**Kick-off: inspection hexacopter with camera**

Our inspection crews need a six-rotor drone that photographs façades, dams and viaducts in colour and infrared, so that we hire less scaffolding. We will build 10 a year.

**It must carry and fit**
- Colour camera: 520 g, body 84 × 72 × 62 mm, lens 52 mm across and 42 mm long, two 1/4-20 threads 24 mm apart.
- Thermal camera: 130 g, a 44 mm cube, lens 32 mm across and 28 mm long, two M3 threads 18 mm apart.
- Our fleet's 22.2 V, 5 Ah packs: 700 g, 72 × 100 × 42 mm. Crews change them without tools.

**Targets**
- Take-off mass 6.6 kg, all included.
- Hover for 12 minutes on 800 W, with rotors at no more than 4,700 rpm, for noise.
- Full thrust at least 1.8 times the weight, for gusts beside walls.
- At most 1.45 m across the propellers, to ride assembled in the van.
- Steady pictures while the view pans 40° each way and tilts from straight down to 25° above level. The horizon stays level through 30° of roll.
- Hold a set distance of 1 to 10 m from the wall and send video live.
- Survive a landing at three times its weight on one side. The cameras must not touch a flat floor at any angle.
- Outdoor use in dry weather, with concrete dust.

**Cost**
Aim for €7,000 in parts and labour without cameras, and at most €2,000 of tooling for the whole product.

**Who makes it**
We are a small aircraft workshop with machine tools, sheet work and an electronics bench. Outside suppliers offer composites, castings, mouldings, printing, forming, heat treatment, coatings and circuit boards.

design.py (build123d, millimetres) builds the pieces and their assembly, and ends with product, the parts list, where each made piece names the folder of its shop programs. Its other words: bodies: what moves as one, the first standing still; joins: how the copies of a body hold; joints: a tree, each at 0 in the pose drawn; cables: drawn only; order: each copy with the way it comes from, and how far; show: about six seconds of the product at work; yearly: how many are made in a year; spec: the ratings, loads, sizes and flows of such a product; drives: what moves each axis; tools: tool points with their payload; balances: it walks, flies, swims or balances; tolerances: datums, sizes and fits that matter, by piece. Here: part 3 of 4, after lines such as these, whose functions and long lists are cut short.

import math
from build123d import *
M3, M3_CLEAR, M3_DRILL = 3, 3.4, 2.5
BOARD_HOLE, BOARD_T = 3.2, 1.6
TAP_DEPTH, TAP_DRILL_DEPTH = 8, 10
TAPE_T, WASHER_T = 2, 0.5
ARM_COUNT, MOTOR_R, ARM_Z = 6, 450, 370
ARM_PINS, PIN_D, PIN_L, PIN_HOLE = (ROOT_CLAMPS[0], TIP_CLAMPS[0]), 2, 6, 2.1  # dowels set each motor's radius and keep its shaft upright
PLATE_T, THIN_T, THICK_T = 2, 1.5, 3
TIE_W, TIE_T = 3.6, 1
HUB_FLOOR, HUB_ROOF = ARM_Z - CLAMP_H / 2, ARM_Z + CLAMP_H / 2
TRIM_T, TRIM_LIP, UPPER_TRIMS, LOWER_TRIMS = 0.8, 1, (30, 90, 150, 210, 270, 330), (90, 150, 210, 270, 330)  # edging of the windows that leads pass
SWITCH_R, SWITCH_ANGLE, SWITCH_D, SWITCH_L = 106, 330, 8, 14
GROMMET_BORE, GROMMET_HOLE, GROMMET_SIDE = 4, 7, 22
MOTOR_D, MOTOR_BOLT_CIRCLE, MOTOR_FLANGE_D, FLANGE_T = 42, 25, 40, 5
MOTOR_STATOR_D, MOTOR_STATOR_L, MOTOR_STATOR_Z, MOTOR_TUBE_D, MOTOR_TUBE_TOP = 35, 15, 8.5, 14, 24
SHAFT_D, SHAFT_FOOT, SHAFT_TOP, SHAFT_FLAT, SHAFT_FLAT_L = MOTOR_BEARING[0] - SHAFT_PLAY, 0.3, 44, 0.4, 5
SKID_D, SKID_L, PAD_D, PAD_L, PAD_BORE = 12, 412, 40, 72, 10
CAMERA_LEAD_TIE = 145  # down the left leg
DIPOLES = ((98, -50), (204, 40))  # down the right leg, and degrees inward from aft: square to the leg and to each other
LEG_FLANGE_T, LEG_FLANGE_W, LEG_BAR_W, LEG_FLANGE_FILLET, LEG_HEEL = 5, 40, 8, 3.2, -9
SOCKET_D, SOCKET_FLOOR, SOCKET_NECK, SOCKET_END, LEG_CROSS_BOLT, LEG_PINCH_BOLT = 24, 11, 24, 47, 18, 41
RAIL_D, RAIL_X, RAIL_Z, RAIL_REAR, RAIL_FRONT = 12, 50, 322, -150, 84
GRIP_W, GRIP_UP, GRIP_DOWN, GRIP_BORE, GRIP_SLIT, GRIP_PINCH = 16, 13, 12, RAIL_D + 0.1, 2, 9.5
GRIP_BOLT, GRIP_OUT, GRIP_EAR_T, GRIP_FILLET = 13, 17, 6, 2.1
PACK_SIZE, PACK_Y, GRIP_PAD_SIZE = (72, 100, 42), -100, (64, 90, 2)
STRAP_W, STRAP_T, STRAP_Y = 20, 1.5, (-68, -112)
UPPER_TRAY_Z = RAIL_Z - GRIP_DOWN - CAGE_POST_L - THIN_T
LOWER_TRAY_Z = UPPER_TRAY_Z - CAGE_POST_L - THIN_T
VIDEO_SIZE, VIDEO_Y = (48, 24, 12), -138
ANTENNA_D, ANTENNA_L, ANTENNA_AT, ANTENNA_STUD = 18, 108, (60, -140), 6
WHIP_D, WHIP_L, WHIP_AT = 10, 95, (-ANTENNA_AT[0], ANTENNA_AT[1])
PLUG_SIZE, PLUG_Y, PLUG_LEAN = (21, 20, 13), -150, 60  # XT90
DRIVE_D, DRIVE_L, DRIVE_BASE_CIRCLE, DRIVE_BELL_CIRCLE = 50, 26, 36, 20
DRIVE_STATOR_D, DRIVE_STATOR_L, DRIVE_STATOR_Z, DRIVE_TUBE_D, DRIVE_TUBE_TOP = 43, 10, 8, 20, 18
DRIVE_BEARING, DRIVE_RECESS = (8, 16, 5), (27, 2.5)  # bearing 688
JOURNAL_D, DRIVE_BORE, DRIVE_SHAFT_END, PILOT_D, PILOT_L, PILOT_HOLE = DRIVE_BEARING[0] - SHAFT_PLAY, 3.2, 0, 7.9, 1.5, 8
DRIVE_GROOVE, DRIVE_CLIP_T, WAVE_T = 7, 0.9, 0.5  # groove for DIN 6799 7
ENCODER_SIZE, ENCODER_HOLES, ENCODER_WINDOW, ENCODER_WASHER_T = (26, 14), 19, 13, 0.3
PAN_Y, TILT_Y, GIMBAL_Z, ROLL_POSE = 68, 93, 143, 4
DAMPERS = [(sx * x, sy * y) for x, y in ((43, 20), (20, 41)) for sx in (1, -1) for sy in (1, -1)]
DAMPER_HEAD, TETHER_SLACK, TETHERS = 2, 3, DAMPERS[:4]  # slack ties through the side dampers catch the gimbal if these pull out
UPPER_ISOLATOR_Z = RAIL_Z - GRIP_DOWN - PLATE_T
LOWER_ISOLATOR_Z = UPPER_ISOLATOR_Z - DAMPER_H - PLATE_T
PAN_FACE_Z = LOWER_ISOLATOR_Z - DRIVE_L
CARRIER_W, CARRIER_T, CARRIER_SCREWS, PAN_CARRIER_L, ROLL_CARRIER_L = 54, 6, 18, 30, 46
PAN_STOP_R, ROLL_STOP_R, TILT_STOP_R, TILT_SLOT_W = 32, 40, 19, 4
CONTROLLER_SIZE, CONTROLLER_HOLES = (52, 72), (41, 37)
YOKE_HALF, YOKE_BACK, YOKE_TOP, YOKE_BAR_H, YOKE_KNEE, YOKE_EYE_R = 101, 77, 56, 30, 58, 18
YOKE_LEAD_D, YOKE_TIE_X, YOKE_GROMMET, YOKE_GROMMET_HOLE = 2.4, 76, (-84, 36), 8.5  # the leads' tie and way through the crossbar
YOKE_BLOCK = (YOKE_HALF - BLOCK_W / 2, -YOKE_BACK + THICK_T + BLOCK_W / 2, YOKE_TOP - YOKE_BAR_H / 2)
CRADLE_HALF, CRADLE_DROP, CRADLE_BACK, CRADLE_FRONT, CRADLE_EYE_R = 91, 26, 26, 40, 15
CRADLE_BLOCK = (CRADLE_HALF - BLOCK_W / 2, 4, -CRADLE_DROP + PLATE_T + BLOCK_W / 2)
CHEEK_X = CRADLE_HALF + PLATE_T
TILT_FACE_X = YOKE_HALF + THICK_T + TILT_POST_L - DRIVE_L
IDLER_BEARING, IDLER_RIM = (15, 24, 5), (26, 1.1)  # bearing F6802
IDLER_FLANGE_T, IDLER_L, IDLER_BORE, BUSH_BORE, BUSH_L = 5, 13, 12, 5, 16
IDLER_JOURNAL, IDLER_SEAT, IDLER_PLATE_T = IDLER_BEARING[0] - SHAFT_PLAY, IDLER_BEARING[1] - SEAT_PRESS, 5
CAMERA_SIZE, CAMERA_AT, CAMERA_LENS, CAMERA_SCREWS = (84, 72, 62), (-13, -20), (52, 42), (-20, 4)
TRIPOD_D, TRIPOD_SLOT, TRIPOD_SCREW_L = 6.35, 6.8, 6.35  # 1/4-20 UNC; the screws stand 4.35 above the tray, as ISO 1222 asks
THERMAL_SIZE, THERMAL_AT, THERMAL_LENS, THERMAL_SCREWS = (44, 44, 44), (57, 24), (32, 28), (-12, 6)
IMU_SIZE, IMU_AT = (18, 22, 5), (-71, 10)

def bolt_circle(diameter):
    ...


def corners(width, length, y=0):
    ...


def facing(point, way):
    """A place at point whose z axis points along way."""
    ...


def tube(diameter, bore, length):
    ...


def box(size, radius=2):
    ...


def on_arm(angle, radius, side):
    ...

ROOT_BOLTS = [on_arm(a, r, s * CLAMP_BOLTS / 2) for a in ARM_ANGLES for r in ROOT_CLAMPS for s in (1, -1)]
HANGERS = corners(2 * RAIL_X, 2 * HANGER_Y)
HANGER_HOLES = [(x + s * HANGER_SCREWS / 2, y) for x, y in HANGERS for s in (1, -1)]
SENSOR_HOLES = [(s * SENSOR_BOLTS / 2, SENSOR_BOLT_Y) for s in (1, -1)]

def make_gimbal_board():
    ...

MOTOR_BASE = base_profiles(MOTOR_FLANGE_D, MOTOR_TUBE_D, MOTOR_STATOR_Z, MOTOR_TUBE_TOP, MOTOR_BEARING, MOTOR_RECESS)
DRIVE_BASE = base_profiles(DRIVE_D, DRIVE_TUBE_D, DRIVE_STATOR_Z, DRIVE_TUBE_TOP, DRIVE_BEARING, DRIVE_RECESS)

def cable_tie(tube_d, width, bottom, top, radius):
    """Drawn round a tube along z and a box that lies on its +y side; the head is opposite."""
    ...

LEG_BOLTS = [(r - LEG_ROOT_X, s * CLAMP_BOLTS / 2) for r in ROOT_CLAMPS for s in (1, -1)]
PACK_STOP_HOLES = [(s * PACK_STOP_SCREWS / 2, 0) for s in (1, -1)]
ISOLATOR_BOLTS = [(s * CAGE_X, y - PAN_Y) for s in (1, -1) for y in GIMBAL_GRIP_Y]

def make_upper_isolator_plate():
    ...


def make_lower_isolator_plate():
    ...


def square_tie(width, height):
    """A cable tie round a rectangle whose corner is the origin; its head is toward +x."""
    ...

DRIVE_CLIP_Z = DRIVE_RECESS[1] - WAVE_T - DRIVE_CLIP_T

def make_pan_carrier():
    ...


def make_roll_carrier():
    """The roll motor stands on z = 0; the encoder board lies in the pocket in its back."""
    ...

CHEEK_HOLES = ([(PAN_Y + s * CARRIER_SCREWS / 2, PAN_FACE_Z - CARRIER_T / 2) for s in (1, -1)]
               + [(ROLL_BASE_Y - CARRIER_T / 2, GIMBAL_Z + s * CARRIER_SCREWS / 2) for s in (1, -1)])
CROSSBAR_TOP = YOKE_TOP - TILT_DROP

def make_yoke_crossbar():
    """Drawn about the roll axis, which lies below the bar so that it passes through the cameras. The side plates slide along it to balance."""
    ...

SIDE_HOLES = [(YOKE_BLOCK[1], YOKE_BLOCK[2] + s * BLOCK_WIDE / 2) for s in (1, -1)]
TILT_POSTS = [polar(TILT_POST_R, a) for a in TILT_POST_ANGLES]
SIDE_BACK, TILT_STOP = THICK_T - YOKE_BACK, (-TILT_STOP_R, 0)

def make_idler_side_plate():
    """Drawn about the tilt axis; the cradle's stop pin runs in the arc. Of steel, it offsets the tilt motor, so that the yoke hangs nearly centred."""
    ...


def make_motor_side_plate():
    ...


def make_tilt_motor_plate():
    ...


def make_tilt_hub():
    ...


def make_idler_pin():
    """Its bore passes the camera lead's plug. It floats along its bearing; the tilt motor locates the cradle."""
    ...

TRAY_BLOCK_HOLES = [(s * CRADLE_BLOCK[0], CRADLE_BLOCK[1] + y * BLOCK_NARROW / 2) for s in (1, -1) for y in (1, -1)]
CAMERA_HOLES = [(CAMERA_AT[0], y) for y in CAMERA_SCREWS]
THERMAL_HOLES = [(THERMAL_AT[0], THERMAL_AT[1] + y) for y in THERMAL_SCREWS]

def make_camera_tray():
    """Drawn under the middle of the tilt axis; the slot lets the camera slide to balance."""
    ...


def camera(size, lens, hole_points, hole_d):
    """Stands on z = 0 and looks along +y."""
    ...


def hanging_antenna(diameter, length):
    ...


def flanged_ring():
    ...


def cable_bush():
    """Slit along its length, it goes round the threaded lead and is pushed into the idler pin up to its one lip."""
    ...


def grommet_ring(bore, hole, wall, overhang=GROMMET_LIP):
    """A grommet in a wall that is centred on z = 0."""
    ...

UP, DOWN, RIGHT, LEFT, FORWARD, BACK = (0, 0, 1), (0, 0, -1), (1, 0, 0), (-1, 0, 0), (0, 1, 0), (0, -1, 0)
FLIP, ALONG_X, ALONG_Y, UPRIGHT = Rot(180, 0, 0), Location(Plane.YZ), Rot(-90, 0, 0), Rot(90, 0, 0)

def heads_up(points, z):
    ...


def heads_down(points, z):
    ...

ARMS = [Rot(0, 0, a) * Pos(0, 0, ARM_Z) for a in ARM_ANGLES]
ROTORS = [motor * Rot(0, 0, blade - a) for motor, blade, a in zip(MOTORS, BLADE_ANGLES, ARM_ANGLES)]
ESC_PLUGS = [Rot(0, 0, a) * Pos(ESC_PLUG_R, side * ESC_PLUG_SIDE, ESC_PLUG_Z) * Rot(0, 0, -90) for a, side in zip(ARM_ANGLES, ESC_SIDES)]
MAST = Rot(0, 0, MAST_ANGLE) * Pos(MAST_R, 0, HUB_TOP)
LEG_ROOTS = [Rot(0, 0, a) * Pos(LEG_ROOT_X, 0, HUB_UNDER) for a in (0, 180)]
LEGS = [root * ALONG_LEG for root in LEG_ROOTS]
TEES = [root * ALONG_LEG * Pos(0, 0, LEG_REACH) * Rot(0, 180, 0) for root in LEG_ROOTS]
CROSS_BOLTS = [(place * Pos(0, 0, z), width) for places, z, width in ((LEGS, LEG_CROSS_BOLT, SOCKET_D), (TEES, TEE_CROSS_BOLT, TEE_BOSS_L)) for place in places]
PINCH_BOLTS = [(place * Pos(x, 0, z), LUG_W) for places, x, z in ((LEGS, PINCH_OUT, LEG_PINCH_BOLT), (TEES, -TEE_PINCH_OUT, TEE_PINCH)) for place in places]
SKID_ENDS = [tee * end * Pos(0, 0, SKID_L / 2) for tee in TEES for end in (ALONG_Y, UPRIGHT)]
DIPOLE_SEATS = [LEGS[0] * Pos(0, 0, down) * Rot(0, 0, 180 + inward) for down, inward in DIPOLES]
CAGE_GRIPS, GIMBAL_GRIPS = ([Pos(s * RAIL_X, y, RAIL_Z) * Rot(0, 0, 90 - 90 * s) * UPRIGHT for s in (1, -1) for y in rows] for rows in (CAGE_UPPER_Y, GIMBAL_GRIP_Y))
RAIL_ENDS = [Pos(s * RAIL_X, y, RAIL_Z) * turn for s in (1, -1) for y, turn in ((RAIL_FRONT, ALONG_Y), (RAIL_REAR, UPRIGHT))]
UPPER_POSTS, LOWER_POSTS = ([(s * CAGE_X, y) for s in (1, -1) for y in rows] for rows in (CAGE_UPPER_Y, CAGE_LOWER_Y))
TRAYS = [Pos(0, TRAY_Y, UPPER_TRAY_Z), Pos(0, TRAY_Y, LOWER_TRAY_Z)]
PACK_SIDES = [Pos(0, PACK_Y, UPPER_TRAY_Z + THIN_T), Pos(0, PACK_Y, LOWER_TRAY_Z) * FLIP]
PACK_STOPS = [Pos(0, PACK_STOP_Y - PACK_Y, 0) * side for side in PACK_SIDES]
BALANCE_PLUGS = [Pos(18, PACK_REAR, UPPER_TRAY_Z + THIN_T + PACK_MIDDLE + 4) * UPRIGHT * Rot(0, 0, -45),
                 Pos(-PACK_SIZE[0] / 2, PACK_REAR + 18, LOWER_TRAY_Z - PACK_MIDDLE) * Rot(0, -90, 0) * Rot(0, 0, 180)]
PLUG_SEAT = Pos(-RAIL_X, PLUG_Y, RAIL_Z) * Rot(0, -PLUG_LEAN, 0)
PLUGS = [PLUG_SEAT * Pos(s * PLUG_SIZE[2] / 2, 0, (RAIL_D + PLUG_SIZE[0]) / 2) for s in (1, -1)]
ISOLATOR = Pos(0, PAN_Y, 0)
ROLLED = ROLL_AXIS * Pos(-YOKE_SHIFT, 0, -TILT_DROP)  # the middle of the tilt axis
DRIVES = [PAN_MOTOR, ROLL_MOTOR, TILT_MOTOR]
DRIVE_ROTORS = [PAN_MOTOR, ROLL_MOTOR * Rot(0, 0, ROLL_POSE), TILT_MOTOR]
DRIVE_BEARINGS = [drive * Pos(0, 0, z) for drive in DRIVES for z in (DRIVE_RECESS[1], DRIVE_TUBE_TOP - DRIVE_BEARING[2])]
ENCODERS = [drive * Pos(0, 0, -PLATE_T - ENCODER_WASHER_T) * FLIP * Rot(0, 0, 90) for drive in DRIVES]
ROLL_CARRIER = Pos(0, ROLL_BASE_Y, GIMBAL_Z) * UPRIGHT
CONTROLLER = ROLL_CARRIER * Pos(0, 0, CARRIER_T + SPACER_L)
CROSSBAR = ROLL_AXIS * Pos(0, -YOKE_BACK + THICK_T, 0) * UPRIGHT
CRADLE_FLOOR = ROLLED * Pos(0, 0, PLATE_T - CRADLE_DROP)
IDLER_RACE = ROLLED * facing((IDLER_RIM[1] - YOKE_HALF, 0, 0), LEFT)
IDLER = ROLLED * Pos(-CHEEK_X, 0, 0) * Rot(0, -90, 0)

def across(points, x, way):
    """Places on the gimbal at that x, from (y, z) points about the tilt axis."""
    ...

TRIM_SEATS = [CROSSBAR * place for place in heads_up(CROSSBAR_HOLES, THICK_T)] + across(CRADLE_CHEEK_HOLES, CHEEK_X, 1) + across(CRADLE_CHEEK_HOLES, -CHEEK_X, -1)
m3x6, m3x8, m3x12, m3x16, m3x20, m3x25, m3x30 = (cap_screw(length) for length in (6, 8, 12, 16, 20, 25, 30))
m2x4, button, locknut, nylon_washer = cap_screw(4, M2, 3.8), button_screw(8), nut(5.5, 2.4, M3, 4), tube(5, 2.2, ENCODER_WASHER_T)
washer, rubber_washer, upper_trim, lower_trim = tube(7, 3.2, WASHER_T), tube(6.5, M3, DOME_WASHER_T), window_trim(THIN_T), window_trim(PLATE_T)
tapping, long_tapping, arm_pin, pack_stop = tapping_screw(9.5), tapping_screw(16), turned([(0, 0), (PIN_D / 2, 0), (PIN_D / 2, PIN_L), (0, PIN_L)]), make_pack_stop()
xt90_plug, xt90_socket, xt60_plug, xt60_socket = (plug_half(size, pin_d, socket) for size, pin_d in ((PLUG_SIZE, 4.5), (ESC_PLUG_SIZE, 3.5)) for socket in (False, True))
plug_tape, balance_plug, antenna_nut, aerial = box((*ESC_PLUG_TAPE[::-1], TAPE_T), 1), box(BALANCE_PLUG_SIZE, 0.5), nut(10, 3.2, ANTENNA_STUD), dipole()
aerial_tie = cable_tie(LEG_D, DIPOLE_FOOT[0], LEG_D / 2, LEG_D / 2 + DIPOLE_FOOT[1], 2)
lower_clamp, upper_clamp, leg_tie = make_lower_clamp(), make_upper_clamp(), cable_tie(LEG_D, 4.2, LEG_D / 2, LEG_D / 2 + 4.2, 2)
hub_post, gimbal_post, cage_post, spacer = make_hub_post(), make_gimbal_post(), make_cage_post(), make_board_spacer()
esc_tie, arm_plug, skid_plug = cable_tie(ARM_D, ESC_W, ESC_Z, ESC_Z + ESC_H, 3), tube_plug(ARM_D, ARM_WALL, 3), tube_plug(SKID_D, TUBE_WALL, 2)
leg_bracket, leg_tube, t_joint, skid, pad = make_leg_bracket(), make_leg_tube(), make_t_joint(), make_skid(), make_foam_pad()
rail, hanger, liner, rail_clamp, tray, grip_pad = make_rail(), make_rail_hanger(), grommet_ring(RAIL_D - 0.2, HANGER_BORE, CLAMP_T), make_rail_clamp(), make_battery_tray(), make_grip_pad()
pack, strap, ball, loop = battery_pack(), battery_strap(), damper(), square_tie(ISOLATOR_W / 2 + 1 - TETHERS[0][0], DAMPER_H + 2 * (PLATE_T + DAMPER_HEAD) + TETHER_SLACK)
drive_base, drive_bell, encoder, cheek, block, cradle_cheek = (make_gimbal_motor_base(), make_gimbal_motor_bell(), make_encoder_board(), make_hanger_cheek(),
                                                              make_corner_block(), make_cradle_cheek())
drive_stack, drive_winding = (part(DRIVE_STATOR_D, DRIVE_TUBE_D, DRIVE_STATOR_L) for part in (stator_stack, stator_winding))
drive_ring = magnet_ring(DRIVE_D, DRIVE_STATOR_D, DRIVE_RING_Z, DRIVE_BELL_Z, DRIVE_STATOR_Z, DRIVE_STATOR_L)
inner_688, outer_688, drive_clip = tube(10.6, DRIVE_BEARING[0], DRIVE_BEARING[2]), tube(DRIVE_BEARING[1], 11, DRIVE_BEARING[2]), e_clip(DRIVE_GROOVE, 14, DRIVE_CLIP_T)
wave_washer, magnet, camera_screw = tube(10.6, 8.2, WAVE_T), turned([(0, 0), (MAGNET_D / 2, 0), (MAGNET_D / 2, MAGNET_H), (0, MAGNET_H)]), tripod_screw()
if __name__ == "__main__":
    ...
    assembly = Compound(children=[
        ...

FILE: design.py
        *[root * place * m3x30 for root in LEG_ROOTS for place in heads_down(LEG_BOLTS, -LEG_FLANGE_T)],  # Leg bracket bolt, thread lock
        *[leg * Pos(0, 0, SOCKET_FLOOR) * leg_tube for leg in LEGS],  # Leg tube
        *[place * facing((0, width / 2, 0), FORWARD) * m3x30 for place, width in CROSS_BOLTS],  # Leg cross bolt
        *[place * facing((0, width / 2, 0), FORWARD) * m3x16 for place, width in PINCH_BOLTS],  # Pinch bolt
        *[place * facing((0, -width / 2, 0), BACK) * locknut for place, width in PINCH_BOLTS + CROSS_BOLTS],  # Leg nut
        *[tee * t_joint for tee in TEES],  # T-joint
        *[tee * ALONG_Y * Pos(0, 0, -SKID_L / 2) * skid for tee in TEES],  # Skid
        *[end * Pos(0, 0, -PAD_L) * pad for end in SKID_ENDS],  # Foam pad
        *[end * skid_plug for end in SKID_ENDS],  # Skid plug
        LEGS[1] * Pos(0, 0, CAMERA_LEAD_TIE) * Rot(0, 0, 180) * leg_tie,  # Leg tie-1
        *[seat * aerial for seat in DIPOLE_SEATS],  # Control antenna
        *[seat * aerial_tie for seat in DIPOLE_SEATS],  # Antenna tie

        *[Pos(x, y, RAIL_Z) * UPRIGHT * hanger for x, y in HANGERS],  # Rail hanger
        *[place * m3x8 for place in heads_up(HANGER_HOLES, HUB_FLOOR)],  # Hanger screw, thread lock
        *[Pos(x, y, RAIL_Z) * UPRIGHT * liner for x, y in HANGERS],  # Rail liner
        *[Pos(s * RAIL_X, RAIL_REAR, RAIL_Z) * ALONG_Y * rail for s in (1, -1)],  # Rail
        *[end * skid_plug for end in RAIL_ENDS],  # Rail plug
        *[place * rail_clamp for place in CAGE_GRIPS + GIMBAL_GRIPS],  # Rail clamp
        *[place * facing((GRIP_W / 2, GRIP_PINCH, 0), RIGHT) * m3x16 for place in CAGE_GRIPS + GIMBAL_GRIPS],  # Rail clamp screw, nylon patch
        *[place * facing((GRIP_BOLT, GRIP_EAR_T - GRIP_DOWN, 0), FORWARD) * m3x12 for place in CAGE_GRIPS],  # Cage ear screw, thread lock
        *[place * facing((GRIP_BOLT, GRIP_EAR_T - GRIP_DOWN, 0), FORWARD) * m3x16 for place in GIMBAL_GRIPS],  # Isolator bolt
        *[place * cage_post for place in heads_up(UPPER_POSTS, UPPER_TRAY_Z + THIN_T) + heads_up(LOWER_POSTS, LOWER_TRAY_Z + THIN_T)],  # Cage post
        *[place * m3x8 for place in heads_down(UPPER_POSTS, UPPER_TRAY_Z) + heads_up(LOWER_POSTS, UPPER_TRAY_Z + THIN_T) + heads_down(LOWER_POSTS, LOWER_TRAY_Z)],  # Cage screw, thread lock
        *[place * tray for place in TRAYS],  # Battery tray
        *[side * grip_pad for side in PACK_SIDES],  # Grip pad
        *[side * Pos(0, 0, GRIP_PAD_SIZE[2]) * pack for side in PACK_SIDES],  # Battery pack
        *[place * balance_plug for place in BALANCE_PLUGS],  # Balance plug
        *[place * pack_stop for place in PACK_STOPS],  # Pack stop
        *[place * screw * tapping for place in PACK_STOPS for screw in heads_down(PACK_STOP_HOLES, -THIN_T)],  # Pack stop screw
        *[Pos(0, y - PACK_Y, 0) * side * Pos(0, 0, -THIN_T) * UPRIGHT * strap for side in PACK_SIDES for y in STRAP_Y],  # Battery strap
        Pos(0, VIDEO_Y, LOWER_TRAY_Z + THIN_T) * box((42, 18, TAPE_T)),  # Transmitter tape-1
        Pos(0, VIDEO_Y, LOWER_TRAY_Z + THIN_T + TAPE_T) * box(VIDEO_SIZE),  # Video transmitter-1
        Pos(*ANTENNA_AT, LOWER_TRAY_Z) * hanging_antenna(ANTENNA_D, ANTENNA_L),  # Video antenna-1
        Pos(*WHIP_AT, LOWER_TRAY_Z) * hanging_antenna(WHIP_D, WHIP_L),  # Telemetry antenna-1
        *[place * antenna_nut for place in heads_up([ANTENNA_AT, WHIP_AT], LOWER_TRAY_Z + THIN_T)],  # Antenna nut
        *[place * xt90_plug for place in PLUGS],  # Main plug
        *[place * xt90_socket for place in PLUGS],  # Battery socket
        PLUG_SEAT * Pos(0, PLUG_SIZE[1] / 2, 0) * UPRIGHT * cable_tie(RAIL_D, 2 * PLUG_SIZE[2], RAIL_D / 2, RAIL_D / 2 + PLUG_SIZE[0], 2),  # Plug tie-1

        ISOLATOR * Pos(0, 0, UPPER_ISOLATOR_Z) * make_upper_isolator_plate(),  # Upper isolator plate-1
        *[ISOLATOR * place * locknut for place in heads_down(ISOLATOR_BOLTS, UPPER_ISOLATOR_Z)],  # Isolator nut
        *[ISOLATOR * place * ball for place in heads_up(DAMPERS, LOWER_ISOLATOR_Z + PLATE_T)],  # Damper ball
        *[ISOLATOR * Pos(x, y, UPPER_ISOLATOR_Z + PLATE_T + DAMPER_HEAD) * Rot(0, 0, 180 * (x < 0)) * Pos(TIE_T / 2, 0, 0) * loop for x, y in TETHERS],  # Gimbal tether
        ISOLATOR * Pos(0, 0, LOWER_ISOLATOR_Z) * make_lower_isolator_plate(),  # Lower isolator plate-1
        *[place * m3x8 for place in (Pos(0, PAN_Y - PAN_STOP_R, LOWER_ISOLATOR_Z + PLATE_T), CROSSBAR * Pos(0, ROLL_STOP_R, 0) * FLIP)],  # Stop screw, thread lock
        *[drive * drive_base for drive in DRIVES],  # Gimbal motor base
        *[drive * place * m3x6 for drive in DRIVES for place in heads_down(bolt_circle(DRIVE_BASE_CIRCLE), -PLATE_T)],  # Base screw, thread lock
        *[drive * Pos(0, 0, DRIVE_STATOR_Z) * drive_stack for drive in DRIVES],  # Gimbal stator
        *[drive * Pos(0, 0, DRIVE_STATOR_Z) * drive_winding for drive in DRIVES],  # Gimbal winding
        *[place * outer_688 for place in DRIVE_BEARINGS],  # Gimbal bearing outer ring
        *[place * inner_688 for place in DRIVE_BEARINGS],  # Gimbal bearing inner ring
        *[rotor * drive_bell for rotor in DRIVE_ROTORS],  # Gimbal motor bell
        *[rotor * drive_ring for rotor in DRIVE_ROTORS],  # Gimbal magnet ring
        *[rotor * Pos(0, 0, DRIVE_RECESS[1] - WAVE_T) * wave_washer for rotor in DRIVE_ROTORS],  # Wave washer
        *[rotor * Pos(0, 0, DRIVE_CLIP_Z) * drive_clip for rotor in DRIVE_ROTORS],  # Bell clip
        *[rotor * Pos(0, 0, DRIVE_SHAFT_END) * magnet for rotor in DRIVE_ROTORS],  # Encoder magnet
        *[place * encoder for place in ENCODERS],  # Encoder board
        *[place * Pos(s * ENCODER_HOLES / 2, 0, -ENCODER_WASHER_T) * nylon_washer for place in ENCODERS for s in (1, -1)],  # Encoder washer
        *[place * Pos(s * ENCODER_HOLES / 2, 0, BOARD_T) * m2x4 for place in ENCODERS for s in (1, -1)],  # Encoder screw, thread lock

        Pos(0, PAN_Y, PAN_FACE_Z - CARRIER_T) * make_pan_carrier(),  # Pan carrier-1
        *[ISOLATOR * place * m3x12 for place in heads_down(bolt_circle(DRIVE_BELL_CIRCLE), PAN_FACE_Z - CARRIER_T)],  # Pan screw, thread lock
        *[Pos(x, 0, 0) * ALONG_X * cheek for x in (CARRIER_W / 2, -CARRIER_W / 2 - THICK_T)],  # Hanger cheek
        *[facing((s * (CARRIER_W / 2 + THICK_T), y, z), (s, 0, 0)) * m3x8 for s in (1, -1) for y, z in CHEEK_HOLES],  # Cheek screw, thread lock
        ROLL_CARRIER * make_roll_carrier(),  # Roll carrier-1
        CONTROLLER * make_gimbal_board(),  # Gimbal board-1
        *[CONTROLLER * place * m3x16 for place in heads_up(corners(*CONTROLLER_HOLES), BOARD_T)],  # Board screw, thread lock

        CROSSBAR * make_yoke_crossbar(),  # Yoke crossbar-1
        CROSSBAR * Pos(*YOKE_GROMMET, THICK_T / 2) * grommet_ring(GROMMET_BORE, YOKE_GROMMET_HOLE, THICK_T, TRIM_LIP),  # Yoke grommet-1
        CROSSBAR * Pos(YOKE_TIE_X, CROSSBAR_TOP, THICK_T + YOKE_LEAD_D) * Rot(0, 0, -90) * square_tie(YOKE_BAR_H, THICK_T + YOKE_LEAD_D),  # Yoke tie-1
        *[CROSSBAR * place * button for place in heads_down(bolt_circle(DRIVE_BELL_CIRCLE), 0)],  # Roll screw, thread lock
        *[place * gimbal_post for place in across(TILT_POSTS, YOKE_HALF + THICK_T, 1) + [CROSSBAR * Pos(0, ROLL_STOP_R, THICK_T)]],  # Gimbal post
        *[ROLLED * Pos(s * x, y, z) * turn * block for (x, y, z), turn in ((YOKE_BLOCK, Rot()), (CRADLE_BLOCK, UPRIGHT)) for s in (1, -1)],  # Corner block

        *[place * washer for place in TRIM_SEATS],  # Slot washer
        *[place * Pos(0, 0, WASHER_T) * m3x8 for place in TRIM_SEATS],  # Balance screw, nylon patch
        *[place * m3x8 for place in across(SIDE_HOLES, YOKE_HALF + THICK_T, 1)],  # Yoke screw, thread lock
        *[place * m3x12 for place in across(SIDE_HOLES, -YOKE_HALF - IDLER_PLATE_T, -1)],  # Idler plate screw, thread lock
        ROLLED * Pos(YOKE_HALF, 0, 0) * ALONG_X * make_motor_side_plate(),  # Motor side plate-1
        ROLLED * Pos(-YOKE_HALF - IDLER_PLATE_T, 0, 0) * ALONG_X * make_idler_side_plate(),  # Idler side plate-1
        ROLLED * Pos(TILT_FACE_X + DRIVE_L, 0, 0) * ALONG_X * make_tilt_motor_plate(),  # Tilt motor plate-1
        *[place * m3x8 for place in across(TILT_POSTS, YOKE_HALF, -1) + across(TILT_POSTS, TILT_FACE_X + DRIVE_L + PLATE_T, 1)],  # Tilt post screw, thread lock
        IDLER_RACE * flanged_ring(),  # Idler bearing outer ring-1
        IDLER_RACE * tube(IDLER_BEARING[0] + 2.6, IDLER_BEARING[0], IDLER_BEARING[2]),  # Idler bearing inner ring-1

        ROLLED * Pos(0, 0, -CRADLE_DROP) * make_camera_tray(),  # Camera tray-1
        *[ROLLED * Pos(x, 0, 0) * ALONG_X * cradle_cheek for x in (CRADLE_HALF, -CHEEK_X)],  # Cradle cheek
        *[ROLLED * place * m3x8 for place in heads_down(TRAY_BLOCK_HOLES, -CRADLE_DROP)],  # Cradle screw, thread lock
        ROLLED * Pos(CHEEK_X, 0, 0) * ALONG_X * make_tilt_hub(),  # Tilt hub-1
        *[place * m3x20 for place in across(bolt_circle(DRIVE_BELL_CIRCLE), CRADLE_HALF, -1)],  # Tilt hub screw, thread lock
        IDLER * make_idler_pin(),  # Idler pin-1
        IDLER * cable_bush(),  # Cable bush-1
        *[place * m3x6 for place in across(bolt_circle(DRIVE_BELL_CIRCLE), -CRADLE_HALF, 1)],  # Idler screw, thread lock
        across([TILT_STOP], -CRADLE_HALF, 1)[0] * m3x12,  # Tilt stop pin-1
        across([TILT_STOP], -CHEEK_X, -1)[0] * locknut,  # Tilt stop nut-1
        CRADLE_FLOOR * Pos(*CAMERA_AT) * camera(CAMERA_SIZE, CAMERA_LENS, [(0, y - CAMERA_AT[1]) for y in CAMERA_SCREWS], TRIPOD_D),  # Colour camera-1
        *[ROLLED * place * camera_screw for place in heads_down(CAMERA_HOLES, -CRADLE_DROP)],  # Camera screw, nylon patch
        CRADLE_FLOOR * Pos(*THERMAL_AT) * camera(THERMAL_SIZE, THERMAL_LENS, [(0, y) for y in THERMAL_SCREWS], M3),  # Thermal camera-1
        *[ROLLED * place * m3x8 for place in heads_down(THERMAL_HOLES, -CRADLE_DROP)],  # Thermal camera screw, thread lock
        CRADLE_FLOOR * Pos(*IMU_AT) * box((14, 18, TAPE_T)),  # Inertial sensor tape-1
        CRADLE_FLOOR * Pos(*IMU_AT, TAPE_T) * box(IMU_SIZE),  # Inertial sensor-1
    ])

# ---------------------------------------------------------------- product

def named(piece, *numbers):
    """Names of copies; a number or a range each."""
    return [f"{piece}-{n}" for item in numbers for n in ([item] if isinstance(item, int) else item)]


def lot(index, size, start=0):
    """The numbers of the copies in lot index (from 0), size to a lot."""
    return range(start + index * size + 1, start + (index + 1) * size + 1)


def point(place, x=0, y=0, z=0):
    return [round(v, 3) for v in (place * Pos(x, y, z)).position]


def way(place, x=0, y=0, z=1):
    return [round(v, 6) for v in (place * Pos(x, y, z)).position - place.position]


def put(copies, direction=None, travel=30):
    step = {"put": [copies] if isinstance(copies, str) else copies}
    return step | {"from": list(direction), "travel": travel} if direction else step


def tied(copies):
    return {"put": copies, "in_place": "tied"}


def group(name, steps):
    return {"group": name, "steps": steps}


def thread(start, end, d=M3, pitch=0.5, male=False):
    return {"male": male, "d": d, "pitch": pitch, "from": list(start), "to": list(end)}


ALUMINIUM, BLACK, BRIGHT = "aluminium 6061-T6", "black anodised", "aluminium"


def made(name, material=ALUMINIUM, finish=BLACK):
    return {name: {"folder": name.lower().replace(" ", "_").replace("-", "_"), "material": material, "finish": finish}}


def bought(names, article, finish=None, material=None, grams=None, **more):
    facts = {"bought": article, "finish": finish, "material": material, "grams": grams, **more}
    return {name: {key: value for key, value in facts.items() if value is not None} for name in ([names] if isinstance(names, str) else names)}


# Medium-strength liquid locks most screws. Those that touch plastics, which it would craze, or that are set again after fitting, are bought with a dry patch.
LOCKED, PATCHED, PATCHED_USES = ", thread lock", ", nylon patch", ("Dome", "Sensor", "Camera", "Balance", "Rail clamp")
PACK = "lithium polymer battery 6S 22.2 V 5 Ah 25C with protection, thermistor and balance plug"
PIECES = {}
for name in ("Lower hub plate", "Upper hub plate", "Lower clamp", "Upper clamp", "Hub post", "Arm tube", "Motor plate", "Motor base", "Mast", "Antenna seat", "Leg bracket",
             "Rail", "Rail hanger", "Rail clamp", "Battery tray", "Upper isolator plate", "Lower isolator plate", "Pan carrier",
             "Roll carrier", "Hanger cheek", "Yoke crossbar", "Gimbal post", "Corner block", "Motor side plate", "Tilt motor plate", "Avionics deck",
             "Camera tray", "Cradle cheek", "Tilt hub", "Idler pin", "Motor bell"):
    PIECES |= made(name)
for name in ("Cage post", "Board spacer", "Cap washer", "Gimbal motor base", "Gimbal motor bell"):
    PIECES |= made(name, finish=BRIGHT)
for name in ("Distribution board", "Regulator board", "Gimbal board", "Encoder board"):
    PIECES |= made(name, "FR4", "black plastic" if name == "Gimbal board" else "green plastic")
for name in ("Leg tube", "Skid"):
    PIECES |= made(name, "aluminium 7075-T6")
for name in ("Sensor bracket", "Mast foot", "T-joint", "Fan duct", "Pack stop"):
    PIECES |= made(name, "PA12", "#303033 plastic")
for pieces in (
        made("Dome", "ASA", "black plastic"), made("Idler side plate", "stainless steel 304", "stainless steel"), made("Motor shaft", "stainless steel 420", "stainless steel"),
        made("Foam pad", "foam", "#6e625c rubber"), made("Grip pad", "rubber EPDM", "black rubber"),
        bought([f"{name} screw{LOCKED}" for name in ("Motor", "Base", "Idler")], "ISO4762 M3x6", "blackened steel"),
        bought(["Sensor screw" + PATCHED] + [f"{name} screw{LOCKED}" for name in ("Post", "Stop", "Hanger", "Cage", "Cheek", "Thermal camera")], "ISO4762 M3x8", "blackened steel"),
        bought(["Balance screw" + PATCHED] + [f"{name} screw{LOCKED}" for name in ("Yoke", "Tilt post", "Cradle")], "ISO4762 M3x8", "stainless steel"),
        bought(["Bracket bolt", "Pan screw" + LOCKED, "Cage ear screw" + LOCKED, "Tilt stop pin"], "ISO4762 M3x12", "blackened steel"), bought("Idler plate screw" + LOCKED, "ISO4762 M3x12", "stainless steel"),
        bought(["Board bolt", "Board screw" + LOCKED, "Cap screw" + LOCKED, "Pinch bolt", "Mast bolt"], "ISO4762 M3x16", "stainless steel"),
        bought("Tilt hub screw" + LOCKED, "ISO4762 M3x20", "blackened steel"), bought(["Isolator bolt", "Rail clamp screw" + PATCHED], "ISO4762 M3x16", "blackened steel"),
        bought(["Leg cross bolt", "Leg bracket bolt" + LOCKED], "ISO4762 M3x30", "stainless steel"), bought("Clamp bolt" + LOCKED, "ISO4762 M3x25", "stainless steel"),
        bought(["Dome screw" + PATCHED, "Roll screw" + LOCKED, "Plate screw" + LOCKED], "ISO7380 M3x8", "stainless steel"), bought("Encoder screw" + LOCKED, "ISO4762 M2x4", "stainless steel"),
        bought(["Board nut", "Bracket nut", "Leg nut", "Mast nut", "Isolator nut", "Tilt stop nut"], "ISO10511 M3", "stainless steel"),
        bought("Encoder washer", "NYLON M2"), bought("Slot washer", "ISO7089 M3", "stainless steel"), bought("Arm dowel", "ISO2338 2x6"), bought("Grub screw" + LOCKED, "ISO4026 M3x6"),
        bought(["Foot screw", "Duct screw", "Pack stop screw"], "TAPPING 2.9x9.5"), bought("Fan screw", "TAPPING 2.9x16"),
        bought("Antenna nut", "ISO4035 M6x0.75"), bought("Shaft clip", "DIN6799 3.2"), bought("Bell clip", "DIN6799 7"),
        bought("Encoder magnet", "neodymium magnet 4 x 2, magnetised across its diameter", "chrome", "neodymium", 0.2), bought("Switch nut", "ISO4035 M8x0.75"),
        bought("Arming switch", "lit push button M8, 5 V 50 mA", "red plastic", "PC", 3, threads=[thread((0, 0, 0), (0, 0, -8), SWITCH_D, 0.75, True)]),
        bought("Plate grommet", "rubber grommet 4 x 7 x 1.5", "black rubber", "rubber EPDM", 0.2), bought("Yoke grommet", "split rubber grommet 4 x 8.5 x 3", "black rubber", "rubber EPDM", 0.4),
        bought("Dome washer", "rubber washer 3 x 6.5 x 0.8", "black rubber", "rubber EPDM", 0.03),
        bought("Hub grommet", "rubber grommet 36 x 40 x 2", "black rubber", "rubber EPDM", 2), bought("Cable bush", "slit rubber sleeve grommet 5 x 12 x 16", "black rubber", "rubber EPDM", 1.9),
        bought(["Lower window trim", "Upper window trim"], "rubber edging strip for sheet of 1.5 to 2, 100 long", "black rubber", "rubber EPDM", 0.6),
        bought("Wave washer", "wave spring washer 8.2 x 10.6, free height 1", "steel", "spring steel", 0.1),  # takes up the clip's play
        bought("Camera screw" + PATCHED, "camera screw 1/4-20 UNC x 1/4", "stainless steel", "stainless steel 304", 5, threads=[thread((0, 0, 0), (0, 0, -TRIPOD_SCREW_L), TRIPOD_D, 1.27, True)]),
        bought("Gimbal bearing outer ring", "ball bearing 688-2RS 8 x 16 x 5", "steel", "bearing steel 100Cr6", 2.8),
        bought("Gimbal bearing inner ring", "ball bearing 688-2RS 8 x 16 x 5", "steel", "bearing steel 100Cr6", 1.2),
        bought("Motor bearing outer ring", "ball bearing 694-2RS C3 4 x 11 x 4", "steel", "bearing steel 100Cr6", 1.2),
        bought("Motor bearing inner ring", "ball bearing 694-2RS C3 4 x 11 x 4", "steel", "bearing steel 100Cr6", 0.5),
        bought("Idler bearing outer ring", "flanged ball bearing F6802-2RS 15 x 24 x 5", "steel", "bearing steel 100Cr6", 5.5),
        bought("Idler bearing inner ring", "flanged ball bearing F6802-2RS 15 x 24 x 5", "steel", "bearing steel 100Cr6", 2.5),
        bought("Motor stator", "wound brushless motor stator 35 x 15, 12 slots, 380 rpm/V, 22.2 V 25 A", "steel", "electrical steel M270-35A", 52),
        bought("Motor winding", "wound brushless motor stator 35 x 15, 12 slots, 380 rpm/V, 22.2 V 25 A", "copper", "copper", 30),
        bought("Motor magnet ring", "brushless motor rotor ring 42 mm with 14 magnets", "blackened steel", "mild steel S235", 42),
        bought("Gimbal stator", "wound gimbal motor stator 43 x 10, 12 slots, 6.8 ohm, 22.2 V 1.5 A, 2.5 A peak", "steel", "electrical steel M270-35A", 42),
        bought("Gimbal winding", "wound gimbal motor stator 43 x 10, 12 slots, 6.8 ohm, 22.2 V 1.5 A, 2.5 A peak", "copper", "copper", 26),
        bought("Gimbal magnet ring", "gimbal motor rotor ring 50 mm with 14 magnets", "chrome", "mild steel S235", 38),
        bought("Propeller CCW", "carbon propeller 16 x 5.4 inch, anticlockwise", "#26262a plastic", "PA6-GF30", 25),
        bought("Propeller CW", "carbon propeller 16 x 5.4 inch, clockwise", "#26262a plastic", "PA6-GF30", 25),
        bought("Speed controller", "brushless speed controller 6S 40 A, opto, sleeved, with bullet sockets for the motor", "white plastic", "PVC", 32),
        bought("Battery pack", PACK, "#b8bcc2 plastic", "PET", 700), bought("Balance plug", PACK, "white plastic", "PA6", 1),
        bought("Controller socket", "socket XT60 60 A", "black plastic", "PA6", 3.5), bought("Controller plug", "plug XT60 60 A", "black plastic", "PA6", 3.5),
        bought("Fan", "fan 40 x 40 x 10, 12 V 1 W", "black plastic", "PBT", 14),
        bought("Battery strap", "hook-and-loop strap 20 x 300", "black rubber", "fabric", 6),
        bought("Battery socket", "anti-spark socket XT90-S 90 A", "#d9a11c plastic", "PA6", 8), bought("Main plug", "plug XT90 90 A", "#d9a11c plastic", "PA6", 7),
        bought("Flight controller", "flight controller with inertial unit and barometer, 5 V 2.5 W", "dark grey plastic", "ABS", 38),
        bought("Onboard computer", "embedded vision computer on carrier with heat sink, 12 V 10 W", "aluminium", "aluminium 6061-T6", 115),
        bought("Control receiver", "control receiver 2.4 GHz, 5 V 0.5 W", "black plastic", "ABS", 12),
        bought("Telemetry radio", "telemetry radio 868 MHz, 5 V 1 W", "white plastic", "ABS", 24),
        bought("Video transmitter", "video transmitter 5.8 GHz, 12 V 4 W", "aluminium", "aluminium 6061-T6", 28),
        bought("Video antenna", "omnidirectional antenna 5.8 GHz with bulkhead stud", "black plastic", "ASA", 18, threads=[thread((0, 0, 0), (0, 0, 8), ANTENNA_STUD, 0.75, True)]),
        bought("Telemetry antenna", "whip antenna 868 MHz with bulkhead stud", "black plastic", "ASA", 9, threads=[thread((0, 0, 0), (0, 0, 8), ANTENNA_STUD, 0.75, True)]),
        bought("Control antenna", "sleeve dipole antenna 2.4 GHz on a tie-on foot", "black plastic", "ASA", 3),
        bought("Satellite antenna", "satellite receiver with compass and plug-in lead, self-adhesive, 5 V 0.3 W", "black plastic", "ASA", 36),
        bought("Range sensor", "laser range sensor 0.1 to 12 m, 5 V 0.7 W", "black plastic", "PC", 14, threads=[thread((x, 0, 0), (x, TAP_DEPTH, 0)) for x, _ in SENSOR_HOLES]),
        bought("Colour camera", "high-definition colour camera with zoom lens, 12 V 5 W", "dark grey plastic", "PC", 520,
               threads=[thread((0, y - CAMERA_AT[1], 0), (0, y - CAMERA_AT[1], TAP_DEPTH), TRIPOD_D, 1.27) for y in CAMERA_SCREWS]),
        bought("Thermal camera", "thermal camera 640 x 512 with 19 mm lens, 12 V 2 W", "black paint", "aluminium 6061-T6", 130,
               threads=[thread((0, y, 0), (0, y, TAP_DEPTH)) for y in THERMAL_SCREWS]),
        bought("Inertial sensor", "inertial sensor module, 3.3 V", "black plastic", "ABS", 3),
        bought("Damper ball", "silicone damper ball 16 x 20", "black rubber", "silicone", 2),
        bought("Arm grommet", "rubber grommet for a 12 mm hole", "black rubber", "rubber EPDM", 0.3),
        bought("Rail liner", "rubber grommet 12 x 16 x 8", "black rubber", "rubber EPDM", 1.6),
        bought("Arm plug", "rubber tube plug 22 mm", "black rubber", "rubber EPDM", 2), bought(["Skid plug", "Rail plug"], "rubber tube plug 12 mm", "black rubber", "rubber EPDM", 0.7),
        bought(["Controller tie", "Plug tie", "Leg tie", "Antenna tie", "Yoke tie", "Gimbal tether"], "cable tie 3.6 x 140", "black plastic", "PA6", 0.6),
        bought([f"{name} tape" for name in ("Controller", "Socket", "Flight controller", "Receiver", "Radio", "Transmitter", "Inertial sensor")], "double-sided foam tape", "dark grey rubber", "foam", 0.3)):
    PIECES |= pieces


def screws(use, *numbers):
    return named(f"{use} screw{PATCHED if use in PATCHED_USES else LOCKED}", *numbers)


def drive_fixed(k):
    """The standing half of gimbal motor k (from 0), with its encoder."""
    return (named("Gimbal motor base", k + 1) + named("Gimbal stator", k + 1) + named("Gimbal winding", k + 1) + named("Gimbal bearing outer ring", lot(k, 2))
            + screws("Base", lot(k, 4)) + named("Encoder board", k + 1) + named("Encoder washer", lot(k, 2)) + screws("Encoder", lot(k, 2)))


def drive_moving(k):
    return [f"{name}-{k + 1}" for name in ("Gimbal motor bell", "Gimbal magnet ring", "Wave washer", "Bell clip", "Encoder magnet")] + named("Gimbal bearing inner ring", lot(k, 2))


def propeller_name(k):
    return f"Propeller {'CW' if k % 2 else 'CCW'}-{k // 2 + 1}"


BODIES = {"frame": ["Lower hub plate-1"]}
for k in range(ARM_COUNT):
    BODIES[f"rotor {k + 1}"] = ([f"{name}-{k + 1}" for name in ("Motor bell", "Motor magnet ring", "Motor shaft", "Shaft clip", "Cap washer")] + [propeller_name(k)]
                                + screws("Grub", k + 1) + screws("Cap", lot(k, 2)) + named("Motor bearing inner ring", lot(k, 2)))
BODIES["hanger"] = (["Pan carrier-1", "Roll carrier-1", "Gimbal board-1"] + named("Hanger cheek", 1, 2) + screws("Pan", lot(0, 4)) + screws("Cheek", lot(0, 8))
                    + named("Board spacer", lot(3, 4)) + screws("Board", lot(0, 4)) + drive_moving(0) + drive_fixed(1))
BODIES["yoke"] = (["Yoke crossbar-1", "Yoke grommet-1", "Yoke tie-1", "Motor side plate-1", "Idler side plate-1", "Tilt motor plate-1", "Idler bearing outer ring-1"] + screws("Stop", 2) + screws("Idler plate", 1, 2)
                  + named("Gimbal post", lot(0, 4)) + named("Corner block", 1, 2) + screws("Roll", lot(0, 4)) + screws("Yoke", 1, 2) + screws("Tilt post", lot(0, 6))
                  + named("Slot washer", lot(0, 4)) + screws("Balance", lot(0, 4)) + drive_moving(1) + drive_fixed(2))
BODIES["cradle"] = (["Camera tray-1", "Tilt hub-1", "Idler pin-1", "Cable bush-1", "Idler bearing inner ring-1", "Tilt stop pin-1", "Tilt stop nut-1", "Colour camera-1", "Thermal camera-1",
                     "Inertial sensor-1", "Inertial sensor tape-1"] + named("Cradle cheek", 1, 2) + named("Corner block", 3, 4) + screws("Cradle", lot(0, 4))
                    + named("Slot washer", lot(1, 4)) + screws("Balance", lot(1, 4)) + screws("Tilt hub", lot(0, 4)) + screws("Idler", lot(0, 4)) + screws("Camera", 1, 2) + screws("Thermal camera", 1, 2) + drive_moving(2))

JOINS = [["Mast foot-1", "Mast-1", "clamp"], ["Antenna seat-1", "Mast-1", "glue"], ["Satellite antenna-1", "Antenna seat-1", "glue"],
         ["Plug tie-1", "Rail-2", "tie"], ["Leg tie-1", "Leg tube-2", "tie"],
         ["Idler bearing outer ring-1", "Idler side plate-1", "press"], ["Cable bush-1", "Idler pin-1", "press"],
         ["Plate grommet-1", "Upper hub plate-1", "snap"], ["Hub grommet-1", "Lower hub plate-1", "snap"],
         ["Yoke grommet-1", "Yoke crossbar-1", "snap"], ["Yoke tie-1", "Yoke crossbar-1", "tie"]]
JOINS += [[f"Antenna tie-{n}", other, "tie"] for n in lot(0, len(DIPOLES)) for other in (f"Control antenna-{n}", "Leg tube-1")]
# A plug is held in its socket by its sprung contacts and pulled by hand
JOINS += [[f"Battery socket-{n}", f"Main plug-{n}", "press"] for n in lot(0, len(PLUGS))] + [[f"Controller plug-{n}", f"Controller socket-{n}", "press"] for n in lot(0, ARM_COUNT)]
JOINS += [[trim, f"{level} hub plate-1", "snap"] for level, angles in (("Lower", LOWER_TRIMS), ("Upper", UPPER_TRIMS)) for trim in named(f"{level} window trim", lot(0, len(angles)))]
JOINS += [[f"Gimbal tether-{n}", f"Damper ball-{n}", "linked"] for n in lot(0, len(TETHERS))]
for tape, unit, ground in (("Flight controller", "Flight controller", "Upper hub plate-1"), ("Receiver", "Control receiver", "Avionics deck-1"),
                           ("Radio", "Telemetry radio", "Upper hub plate-1"), ("Transmitter", "Video transmitter", "Battery tray-2"), ("Inertial sensor", "Inertial sensor", "Camera tray-1")):
    JOINS += [[f"{tape} tape-1", other, "glue"] for other in (f"{unit}-1", ground)]
for k in range(ARM_COUNT):
    n, arm = k + 1, f"Arm tube-{k + 1}"
    JOINS += [[half, arm, "clamp"] for level in ("Lower", "Upper") for half in named(f"{level} clamp", lot(k, 2), lot(k, 2, 2 * ARM_COUNT))]
    JOINS += [[grommet, arm, "snap"] for grommet in named("Arm grommet", lot(k, 2))] + [[f"Arm plug-{n}", arm, "press"]]
    JOINS += [[f"Controller tape-{n}", other, "glue"] for other in (arm, f"Speed controller-{n}")]
    JOINS += [[f"Socket tape-{n}", other, "glue"] for other in ("Upper hub plate-1", f"Controller socket-{n}")]
    JOINS += [[f"Arm dowel-{n + row * ARM_COUNT}", f"Upper clamp-{2 * n - 1 + row * 2 * ARM_COUNT}", "press"] for row in range(len(ARM_PINS))]
    JOINS += [[tie, other, "tie"] for tie in named("Controller tie", lot(k, 2)) for other in (arm, f"Speed controller-{n}")]
    JOINS += [[f"Motor stator-{n}", f"Motor base-{n}", "glue"], [f"Motor magnet ring-{n}", f"Motor bell-{n}", "glue"]]
    JOINS += [[ring, f"Motor base-{n}", "press"] for ring in named("Motor bearing outer ring", lot(k, 2))]
for k in range(3):
    n = k + 1
    JOINS += [[f"Gimbal stator-{n}", f"Gimbal motor base-{n}", "glue"], [f"Gimbal magnet ring-{n}", f"Gimbal motor bell-{n}", "glue"], [f"Encoder magnet-{n}", f"Gimbal motor bell-{n}", "glue"]]
    JOINS += [[ring, f"Gimbal motor base-{n}", "press"] for ring in named("Gimbal bearing outer ring", lot(k, 2))]
for k in range(2):
    n = k + 1
    JOINS += [[f"Leg bracket-{n}", f"Leg tube-{n}", "clamp"], [f"T-joint-{n}", f"Leg tube-{n}", "clamp"], [f"Skid-{n}", f"T-joint-{n}", "glue"], [f"Grip pad-{n}", f"Battery tray-{n}", "glue"]]
    JOINS += [[piece, f"Skid-{n}", "press"] for piece in named("Foam pad", lot(k, 2)) + named("Skid plug", lot(k, 2))]
    JOINS += [[f"Rail liner-{i}", f"Rail hanger-{i}", "snap"] for i in lot(k, 2)]
    JOINS += [[piece, f"Rail-{n}", "press"] for piece in named("Rail liner", lot(k, 2)) + named("Rail plug", lot(k, 2))]
    JOINS += [[clamp, f"Rail-{n}", "clamp"] for clamp in named("Rail clamp", lot(k, 2), lot(k, 2, 4))] + [["Plug tie-1", f"Main plug-{n}", "tie"]]
    JOINS += [[strap, other, "tie"] for strap in named("Battery strap", lot(k, 2)) for other in (f"Battery pack-{n}", f"Battery tray-{n}")]
JOINS += [[ball, f"{level} isolator plate-1", "snap"] for ball in named("Damper ball", lot(0, len(DAMPERS))) for level in ("Upper", "Lower")]

ORDER = []  # leads are threaded, crimped and soldered as their groups are built, and have no steps
for k, (arm, rotor) in enumerate(zip(ARMS, ROTORS)):
    n, (lower, upper), (inner, outer) = k + 1, lot(k, 2), lot(k, 2, 2 * ARM_COUNT)
    ORDER += [
        group(f"tip clamp {n}", [put(f"Upper clamp-{inner}"), put(f"Arm dowel-{n + ARM_COUNT}", UP)]),
        group(f"bell {n}", [put(f"Motor bell-{n}"), put(f"Motor magnet ring-{n}", DOWN), put(f"Motor shaft-{n}", UP, 45), put(screws("Grub", n), way(rotor, 0, 1, 0), 25)]),
        group(f"motor {n}", [
            put(f"Motor base-{n}"), put([f"Motor bearing outer ring-{lower}", f"Motor bearing inner ring-{lower}"], DOWN),
            put([f"Motor bearing outer ring-{upper}", f"Motor bearing inner ring-{upper}"], UP), put([f"Motor stator-{n}", f"Motor winding-{n}"], UP), put(f"@bell {n}", UP),
            {"put": [f"Shaft clip-{n}"], "path": [way(rotor, -4.6, 0, 0), [0, 0, -10]]},
            put(f"Motor plate-{n}", DOWN), put(screws("Motor", lot(k, 4)), DOWN),
            put(f"@tip clamp {n}", DOWN), put(f"Upper clamp-{outer}", DOWN), put(screws("Plate", lot(k, 4, len(ROOT_BOLTS))), UP)]),
        group(f"arm {n}", [
            put(f"Arm tube-{n}"), put(named("Arm grommet", lot(k, 2)), UP), put(f"Arm plug-{n}", way(arm, 1, 0, 0)), put(f"Controller tape-{n}", UP),
            put(f"Speed controller-{n}", UP), tied(named("Controller tie", lot(k, 2)))])]
for k, drive in enumerate(DRIVE_ROTORS):
    n, (lower, upper), front, rear = k + 1, lot(k, 2), way(drive), way(drive, z=-1)
    ORDER += [
        group(f"gimbal bell {n}", [put(f"Gimbal motor bell-{n}"), put(f"Gimbal magnet ring-{n}", rear), put(f"Encoder magnet-{n}", rear)]),
        group(f"gimbal motor {n}", [
            put(f"Gimbal motor base-{n}"), put([f"Gimbal bearing outer ring-{lower}", f"Gimbal bearing inner ring-{lower}"], rear),
            put([f"Gimbal bearing outer ring-{upper}", f"Gimbal bearing inner ring-{upper}"], front), put([f"Gimbal stator-{n}", f"Gimbal winding-{n}"], front),
            put(f"@gimbal bell {n}", front), put(f"Wave washer-{n}", rear), {"put": [f"Bell clip-{n}"], "path": [way(drive, -6.4, 0, 0), way(drive, z=-10)]}])]
for k, (leg, tee) in enumerate(zip(LEGS, TEES)):
    n, ahead, astern = k + 1, way(tee, 0, 1, 0), way(tee, 0, -1, 0)
    ORDER.append(group(f"leg {n}", [
        put(f"T-joint-{n}"), put(f"Skid-{n}", ahead, SKID_L), put(f"Foam pad-{2 * n - 1}", ahead, 80), put(f"Foam pad-{2 * n}", astern, 80),
        put(f"Skid plug-{2 * n - 1}", ahead), put(f"Skid plug-{2 * n}", astern), put(f"Leg tube-{n}", way(tee), 70),
        put([f"Leg cross bolt-{n + 2}", f"Pinch bolt-{n + 2}"], ahead, 35), put(named("Leg nut", n + 2, n + 6), astern)]))


def seat_motor(k):
    """Steps that screw gimbal motor k and its encoder board to the plate that is there."""
    front, rear = way(DRIVES[k]), way(DRIVES[k], z=-1)
    return [put(f"@gimbal motor {k + 1}", front), put(screws("Base", lot(k, 4)), rear), put(named("Encoder washer", lot(k, 2)), rear),
            put(f"Encoder board-{k + 1}", rear), put(screws("Encoder", lot(k, 2)), rear)]


def trim_screws(numbers, direction):
    return [put(named("Slot washer", numbers), direction), put(screws("Balance", numbers), direction)]


def pinch_rails(start):
    """Steps that tighten four rail clamps from the two sides."""
    return [put(screws("Rail clamp", lot(k, 2, start)), side, 20) for k, side in enumerate((RIGHT, LEFT))]


def stack_board(k, name):
    """Steps that fix board k on its spacers."""
    return [put(named("Board spacer", lot(k, 4)), UP), put(name, UP), put(named("Board bolt", lot(k, 4)), UP), put(named("Board nut", lot(k, 4)), DOWN)]


STARBOARD, PORT, ABOVE, BELOW = way(ROLLED, 1, 0, 0), way(ROLLED, -1, 0, 0), way(ROLLED), way(ROLLED, z=-1)
ORDER += [
    group("roll unit", [put("Roll carrier-1"), *seat_motor(1), put(named("Board spacer", lot(3, 4)), BACK), put("Gimbal board-1", BACK), put(screws("Board", lot(0, 4)), BACK)]),
    group("crossbar", [put("Yoke crossbar-1"), put("Yoke grommet-1", BACK), put(named("Corner block", 1, 2), FORWARD), *trim_screws(lot(0, 4), BACK), put("Gimbal post-4", BACK), put(screws("Stop", 2), FORWARD)]),
    group("driven cheek", [put("Cradle cheek-1"), put("Corner block-3", PORT), *trim_screws((5, 6), STARBOARD)]),
    group("tilt unit", [put("Tilt motor plate-1"), *seat_motor(2), put(named("Gimbal post", 1, 2, 3), PORT), put(screws("Tilt post", 4, 5, 6), STARBOARD),
                        put("Motor side plate-1", PORT), put(screws("Tilt post", 1, 2, 3), PORT), put("Tilt hub-1", PORT), put("@driven cheek", PORT),
                        put(screws("Tilt hub", lot(0, 4)), PORT)]),
    group("idler cheek", [put("Cradle cheek-2"), put("Idler pin-1", PORT), put(screws("Idler", lot(0, 4)), STARBOARD), put("Tilt stop pin-1", STARBOARD), put("Tilt stop nut-1", PORT),
                          put("Corner block-4", STARBOARD), *trim_screws((7, 8), PORT)]),
    group("idler side", [put("Idler side plate-1"), put(["Idler bearing outer ring-1", "Idler bearing inner ring-1"], STARBOARD)]),
    group("camera tray", [put("Camera tray-1"), put("Colour camera-1", ABOVE), put(screws("Camera", 1, 2), BELOW), put("Thermal camera-1", ABOVE),
                          put(screws("Thermal camera", 1, 2), BELOW), put("Inertial sensor tape-1", ABOVE), put("Inertial sensor-1", ABOVE)]),
    group("upper isolator", [put("Upper isolator plate-1"), put(named("Rail clamp", lot(1, 4)), UP), put(named("Isolator bolt", lot(0, 4)), UP), put(named("Isolator nut", lot(0, 4)), DOWN)]),
    group("gimbal", [
        put("Lower isolator plate-1"), *seat_motor(0), put("Hub post-9", DOWN), put(screws("Stop", 1), UP), put(named("Damper ball", lot(0, 8)), UP), put("@upper isolator", UP),
        tied(named("Gimbal tether", lot(0, len(TETHERS)))),
        put("Pan carrier-1", DOWN), put(screws("Pan", lot(0, 4)), DOWN), put("Hanger cheek-1", RIGHT), put("Hanger cheek-2", LEFT), put(screws("Cheek", 1, 2), RIGHT),
        put(screws("Cheek", 5, 6), LEFT), put("@roll unit", DOWN, 70), put(screws("Cheek", 3, 4), RIGHT), put(screws("Cheek", 7, 8), LEFT),
        put("@crossbar", FORWARD, 70), put(screws("Roll", lot(0, 4)), FORWARD), put("@tilt unit", STARBOARD, 40), put(screws("Yoke", 1, 2), STARBOARD),
        put("@idler cheek", PORT), put("@camera tray", BELOW, 80), put(screws("Cradle", lot(0, 4)), BELOW), put("@idler side", PORT), put(screws("Idler plate", 1, 2), PORT),
        put("Cable bush-1", PORT), tied(["Yoke tie-1"])]),
    group("lower tray", [put("Battery tray-2"), put("Pack stop-2", DOWN), put(named("Pack stop screw", 3, 4), UP)]),
    *[group(f"pack {n}", [put([f"Battery pack-{n}", f"Balance plug-{n}"])]) for n in lot(0, len(PACK_SIDES))],
    group("battery cage", [
        put("Battery tray-1"), put("Pack stop-1", UP), put(named("Pack stop screw", 1, 2), DOWN),
        put(named("Cage post", lot(0, 4)), UP), put(screws("Cage", lot(0, 4)), DOWN), put(named("Cage post", lot(1, 4)), DOWN), put(screws("Cage", lot(1, 4)), UP),
        put("@lower tray", DOWN), put(screws("Cage", lot(2, 4)), DOWN), put(named("Rail clamp", lot(0, 4)), UP), put(screws("Cage ear", lot(0, 4)), UP),
        put("Grip pad-1", UP), put("Grip pad-2", DOWN), {"put": ["Transmitter tape-1"], "path": [[0, 0, 5], [0, -40, 0]]}, {"put": ["Video transmitter-1"], "path": [[0, 0, 5], [0, -40, 0]]},
        put(["Video antenna-1", "Telemetry antenna-1"], DOWN), {"put": named("Antenna nut", 1, 2), "path": [[0, 0, 10], [0, -30, 0]]}]),
    group("mast", [put("Mast-1"), put("Antenna seat-1", UP), put("Satellite antenna-1", UP)]),
    group("range finder", [put("Sensor bracket-1"), put("Range sensor-1", FORWARD), put(screws("Sensor", 1, 2), BACK)]),
    group("top plate", [
        put("Upper hub plate-1"), put(named("Upper window trim", lot(0, len(UPPER_TRIMS))), UP), put(named("Hub post", lot(1, 4)), UP), put(screws("Post", lot(1, 4)), DOWN), put("Mast foot-1", UP), put(named("Foot screw", 1, 2), DOWN),
        put("Arming switch-1", UP), put("Switch nut-1", DOWN), put("Plate grommet-1", UP), put("Radio tape-1", DOWN), put("Telemetry radio-1", DOWN),
        put(named("Socket tape", lot(0, ARM_COUNT)), DOWN), put(named("Controller socket", lot(0, ARM_COUNT)), DOWN)]),
    group("cooler", [put("Fan duct-1"), put("Fan-1", BACK), put(named("Fan screw", lot(0, 4)), BACK)]),
    group("deck", [put("Avionics deck-1"), *stack_board(1, "Regulator board-1"), *stack_board(2, "Onboard computer-1"), put("Receiver tape-1", UP), put("Control receiver-1", UP),
                   put("@cooler", UP, 45), put(named("Duct screw", 1, 2), DOWN)]),

    put("Lower hub plate-1"), put("Hub grommet-1", UP), put(named("Lower window trim", lot(0, len(LOWER_TRIMS))), UP),
    put(named("Rail hanger", lot(0, 4)), DOWN), put(screws("Hanger", lot(0, 8)), UP), put(named("Rail liner", 1, 3), FORWARD), put(named("Rail liner", 2, 4), BACK),
    put(named("Hub post", lot(0, 4)), UP), put(screws("Post", lot(0, 4)), DOWN), *stack_board(0, "Distribution board-1"),
    put("@range finder", UP), put(named("Bracket bolt", 1, 2), UP), put(named("Bracket nut", 1, 2), DOWN),
    put(named("Lower clamp", lot(0, 12)), UP), *[put(f"@arm {k + 1}", UP, 40) for k in range(ARM_COUNT)], put(named("Upper clamp", lot(0, 12)), UP), put(named("Arm dowel", lot(0, ARM_COUNT)), UP),
    put(named("Clamp bolt" + LOCKED, lot(0, 16)), DOWN), put(named("Leg bracket", 1, 2), DOWN), put(named("Leg bracket bolt" + LOCKED, lot(0, 8)), DOWN, 35),
    put("@top plate", UP, 40), put(screws("Plate", lot(0, 24)), UP),
    *[put(f"Controller plug-{k + 1}", way(plug, 0, 1, 0), 15) for k, plug in enumerate(ESC_PLUGS)],
    *[put(f"@motor {k + 1}", UP) for k in range(ARM_COUNT)], put(named("Lower clamp", lot(1, 12)), DOWN), put(named("Clamp bolt" + LOCKED, lot(0, 24, 16)), DOWN),
    put("Flight controller tape-1", UP, 40), put("Flight controller-1", UP, 40), put("@deck", UP), put(screws("Post", lot(2, 4)), UP),
    put("Dome-1", UP, 100), put(named("Dome washer", lot(0, 4)), UP), put(screws("Dome", lot(0, 4)), UP),
    put("@mast", UP, 40), put("Mast bolt-1", way(MAST, 0, 1, 0), 20), put("Mast nut-1", way(MAST, 0, -1, 0), 12)]
for k, leg in enumerate(LEGS):
    ORDER += [put(f"@leg {k + 1}", way(leg), 50), put([f"Leg cross bolt-{k + 1}", f"Pinch bolt-{k + 1}"], way(leg, 0, 1, 0), 35), put(named("Leg nut", k + 1, k + 5), way(leg, 0, -1, 0), 12)]
ORDER += [put("@gimbal", DOWN, 60), put(named("Rail", 1, 2), BACK, RAIL_FRONT - RAIL_REAR + 10), *pinch_rails(len(CAGE_GRIPS)), put("@battery cage", BACK, 120), *pinch_rails(0),
          put(named("Rail plug", 1, 3), FORWARD), put(named("Rail plug", 2, 4), BACK), *[put(plug, way(PLUG_SEAT), 10) for plug in named("Main plug", 1, 2)],
          *[put(f"Control antenna-{k + 1}", way(seat, 0, 1, 0), 10) for k, seat in enumerate(DIPOLE_SEATS)], tied(["Plug tie-1", "Leg tie-1"] + named("Antenna tie", 1, 2)),
          put("@pack 1", BACK, 130), put("@pack 2", BACK, 130), tied(named("Battery strap", lot(0, 4))), *[put(socket, BACK) for socket in named("Battery socket", 1, 2)],
          put([propeller_name(k) for k in range(ARM_COUNT)], UP), put(named("Cap washer", lot(0, ARM_COUNT)), UP), put(screws("Cap", lot(0, 2 * ARM_COUNT)), UP)]


def bearing_seats(profiles, bolts):
    """A motor base seats on its back and is located by its lower bearing's seat."""
    _, upper, lower = profiles
    low, high = ([0, r, z] for r, z in ((lower[3][0], lower[3][1] + 1), (upper[1][0], upper[1][1] - 1)))
    return {"general": "ISO 2768-mK", "datums": [[0, bolts / 2, 0], low],
            "features": [{"at": low, "size": "JS7", "ra": 0.8}, {"at": high, "size": "JS7", "position": 0.02, "ra": 0.8}]}


def journal(diameter, z):
    return {"general": "ISO 2768-mK", "features": [{"at": [diameter / 2, 0, z], "size": "js6", "ra": 0.8}]}


TOLERANCES = {"Motor base": bearing_seats(MOTOR_BASE, MOTOR_BOLT_CIRCLE), "Gimbal motor base": bearing_seats(DRIVE_BASE, DRIVE_BASE_CIRCLE),
              "Motor shaft": journal(SHAFT_D, MOTOR_STATOR_Z), "Gimbal motor bell": journal(JOURNAL_D, DRIVE_STATOR_Z), "Idler pin": journal(IDLER_JOURNAL, IDLER_L - 2)}


def lead(d, colour, *route, bend=None):
    """A cable through corner points, rounded to the bend radius. A body's name among them gives the body of the corners that follow."""
    body, bodies, spots = "frame", [], []
    for item in route:
        if isinstance(item, str):
            body = item
        else:
            bodies.append(body)
            spots.append(Vector(*item))
    runs = [b - a for a, b in zip(spots, spots[1:])]
    wanted = [0, *((bend or 3.6 * d) * math.tan(math.radians(a.get_angle(b)) / 2) for a, b in zip(runs, runs[1:])), 0]
    room = [min(1, run.length / (a + b + 1e-9)) for run, a, b in zip(runs, wanted, wanted[1:])]
    setback = [0, *(want * min(a, b) for want, a, b in zip(wanted[1:], room, room[1:])), 0]
    through = []
    for k, run in enumerate(runs):
        heading = run.normalized()
        ends = [(bodies[k], spots[k] + heading * setback[k]), (bodies[k + 1], spots[k + 1] - heading * setback[k + 1])]
        if (ends[0][1] - ends[1][1]).length < 1:
            del ends[k < len(runs) - 1]
        through += [[on, [round(v, 2) for v in spot], [round(v, 4) for v in heading]] for on, spot in ends]
    return {"d": d, "finish": f"{colour} rubber", "through": through}


def along(angle, side, *spots):
    """Points given as (radius, offset to that side, z) on the arm or gap at that angle."""
    return [(*on_arm(angle, radius, side * offset), z) for radius, offset, z in spots]


def rolled(*spots):
    return [point(ROLLED, *spot) for spot in spots]
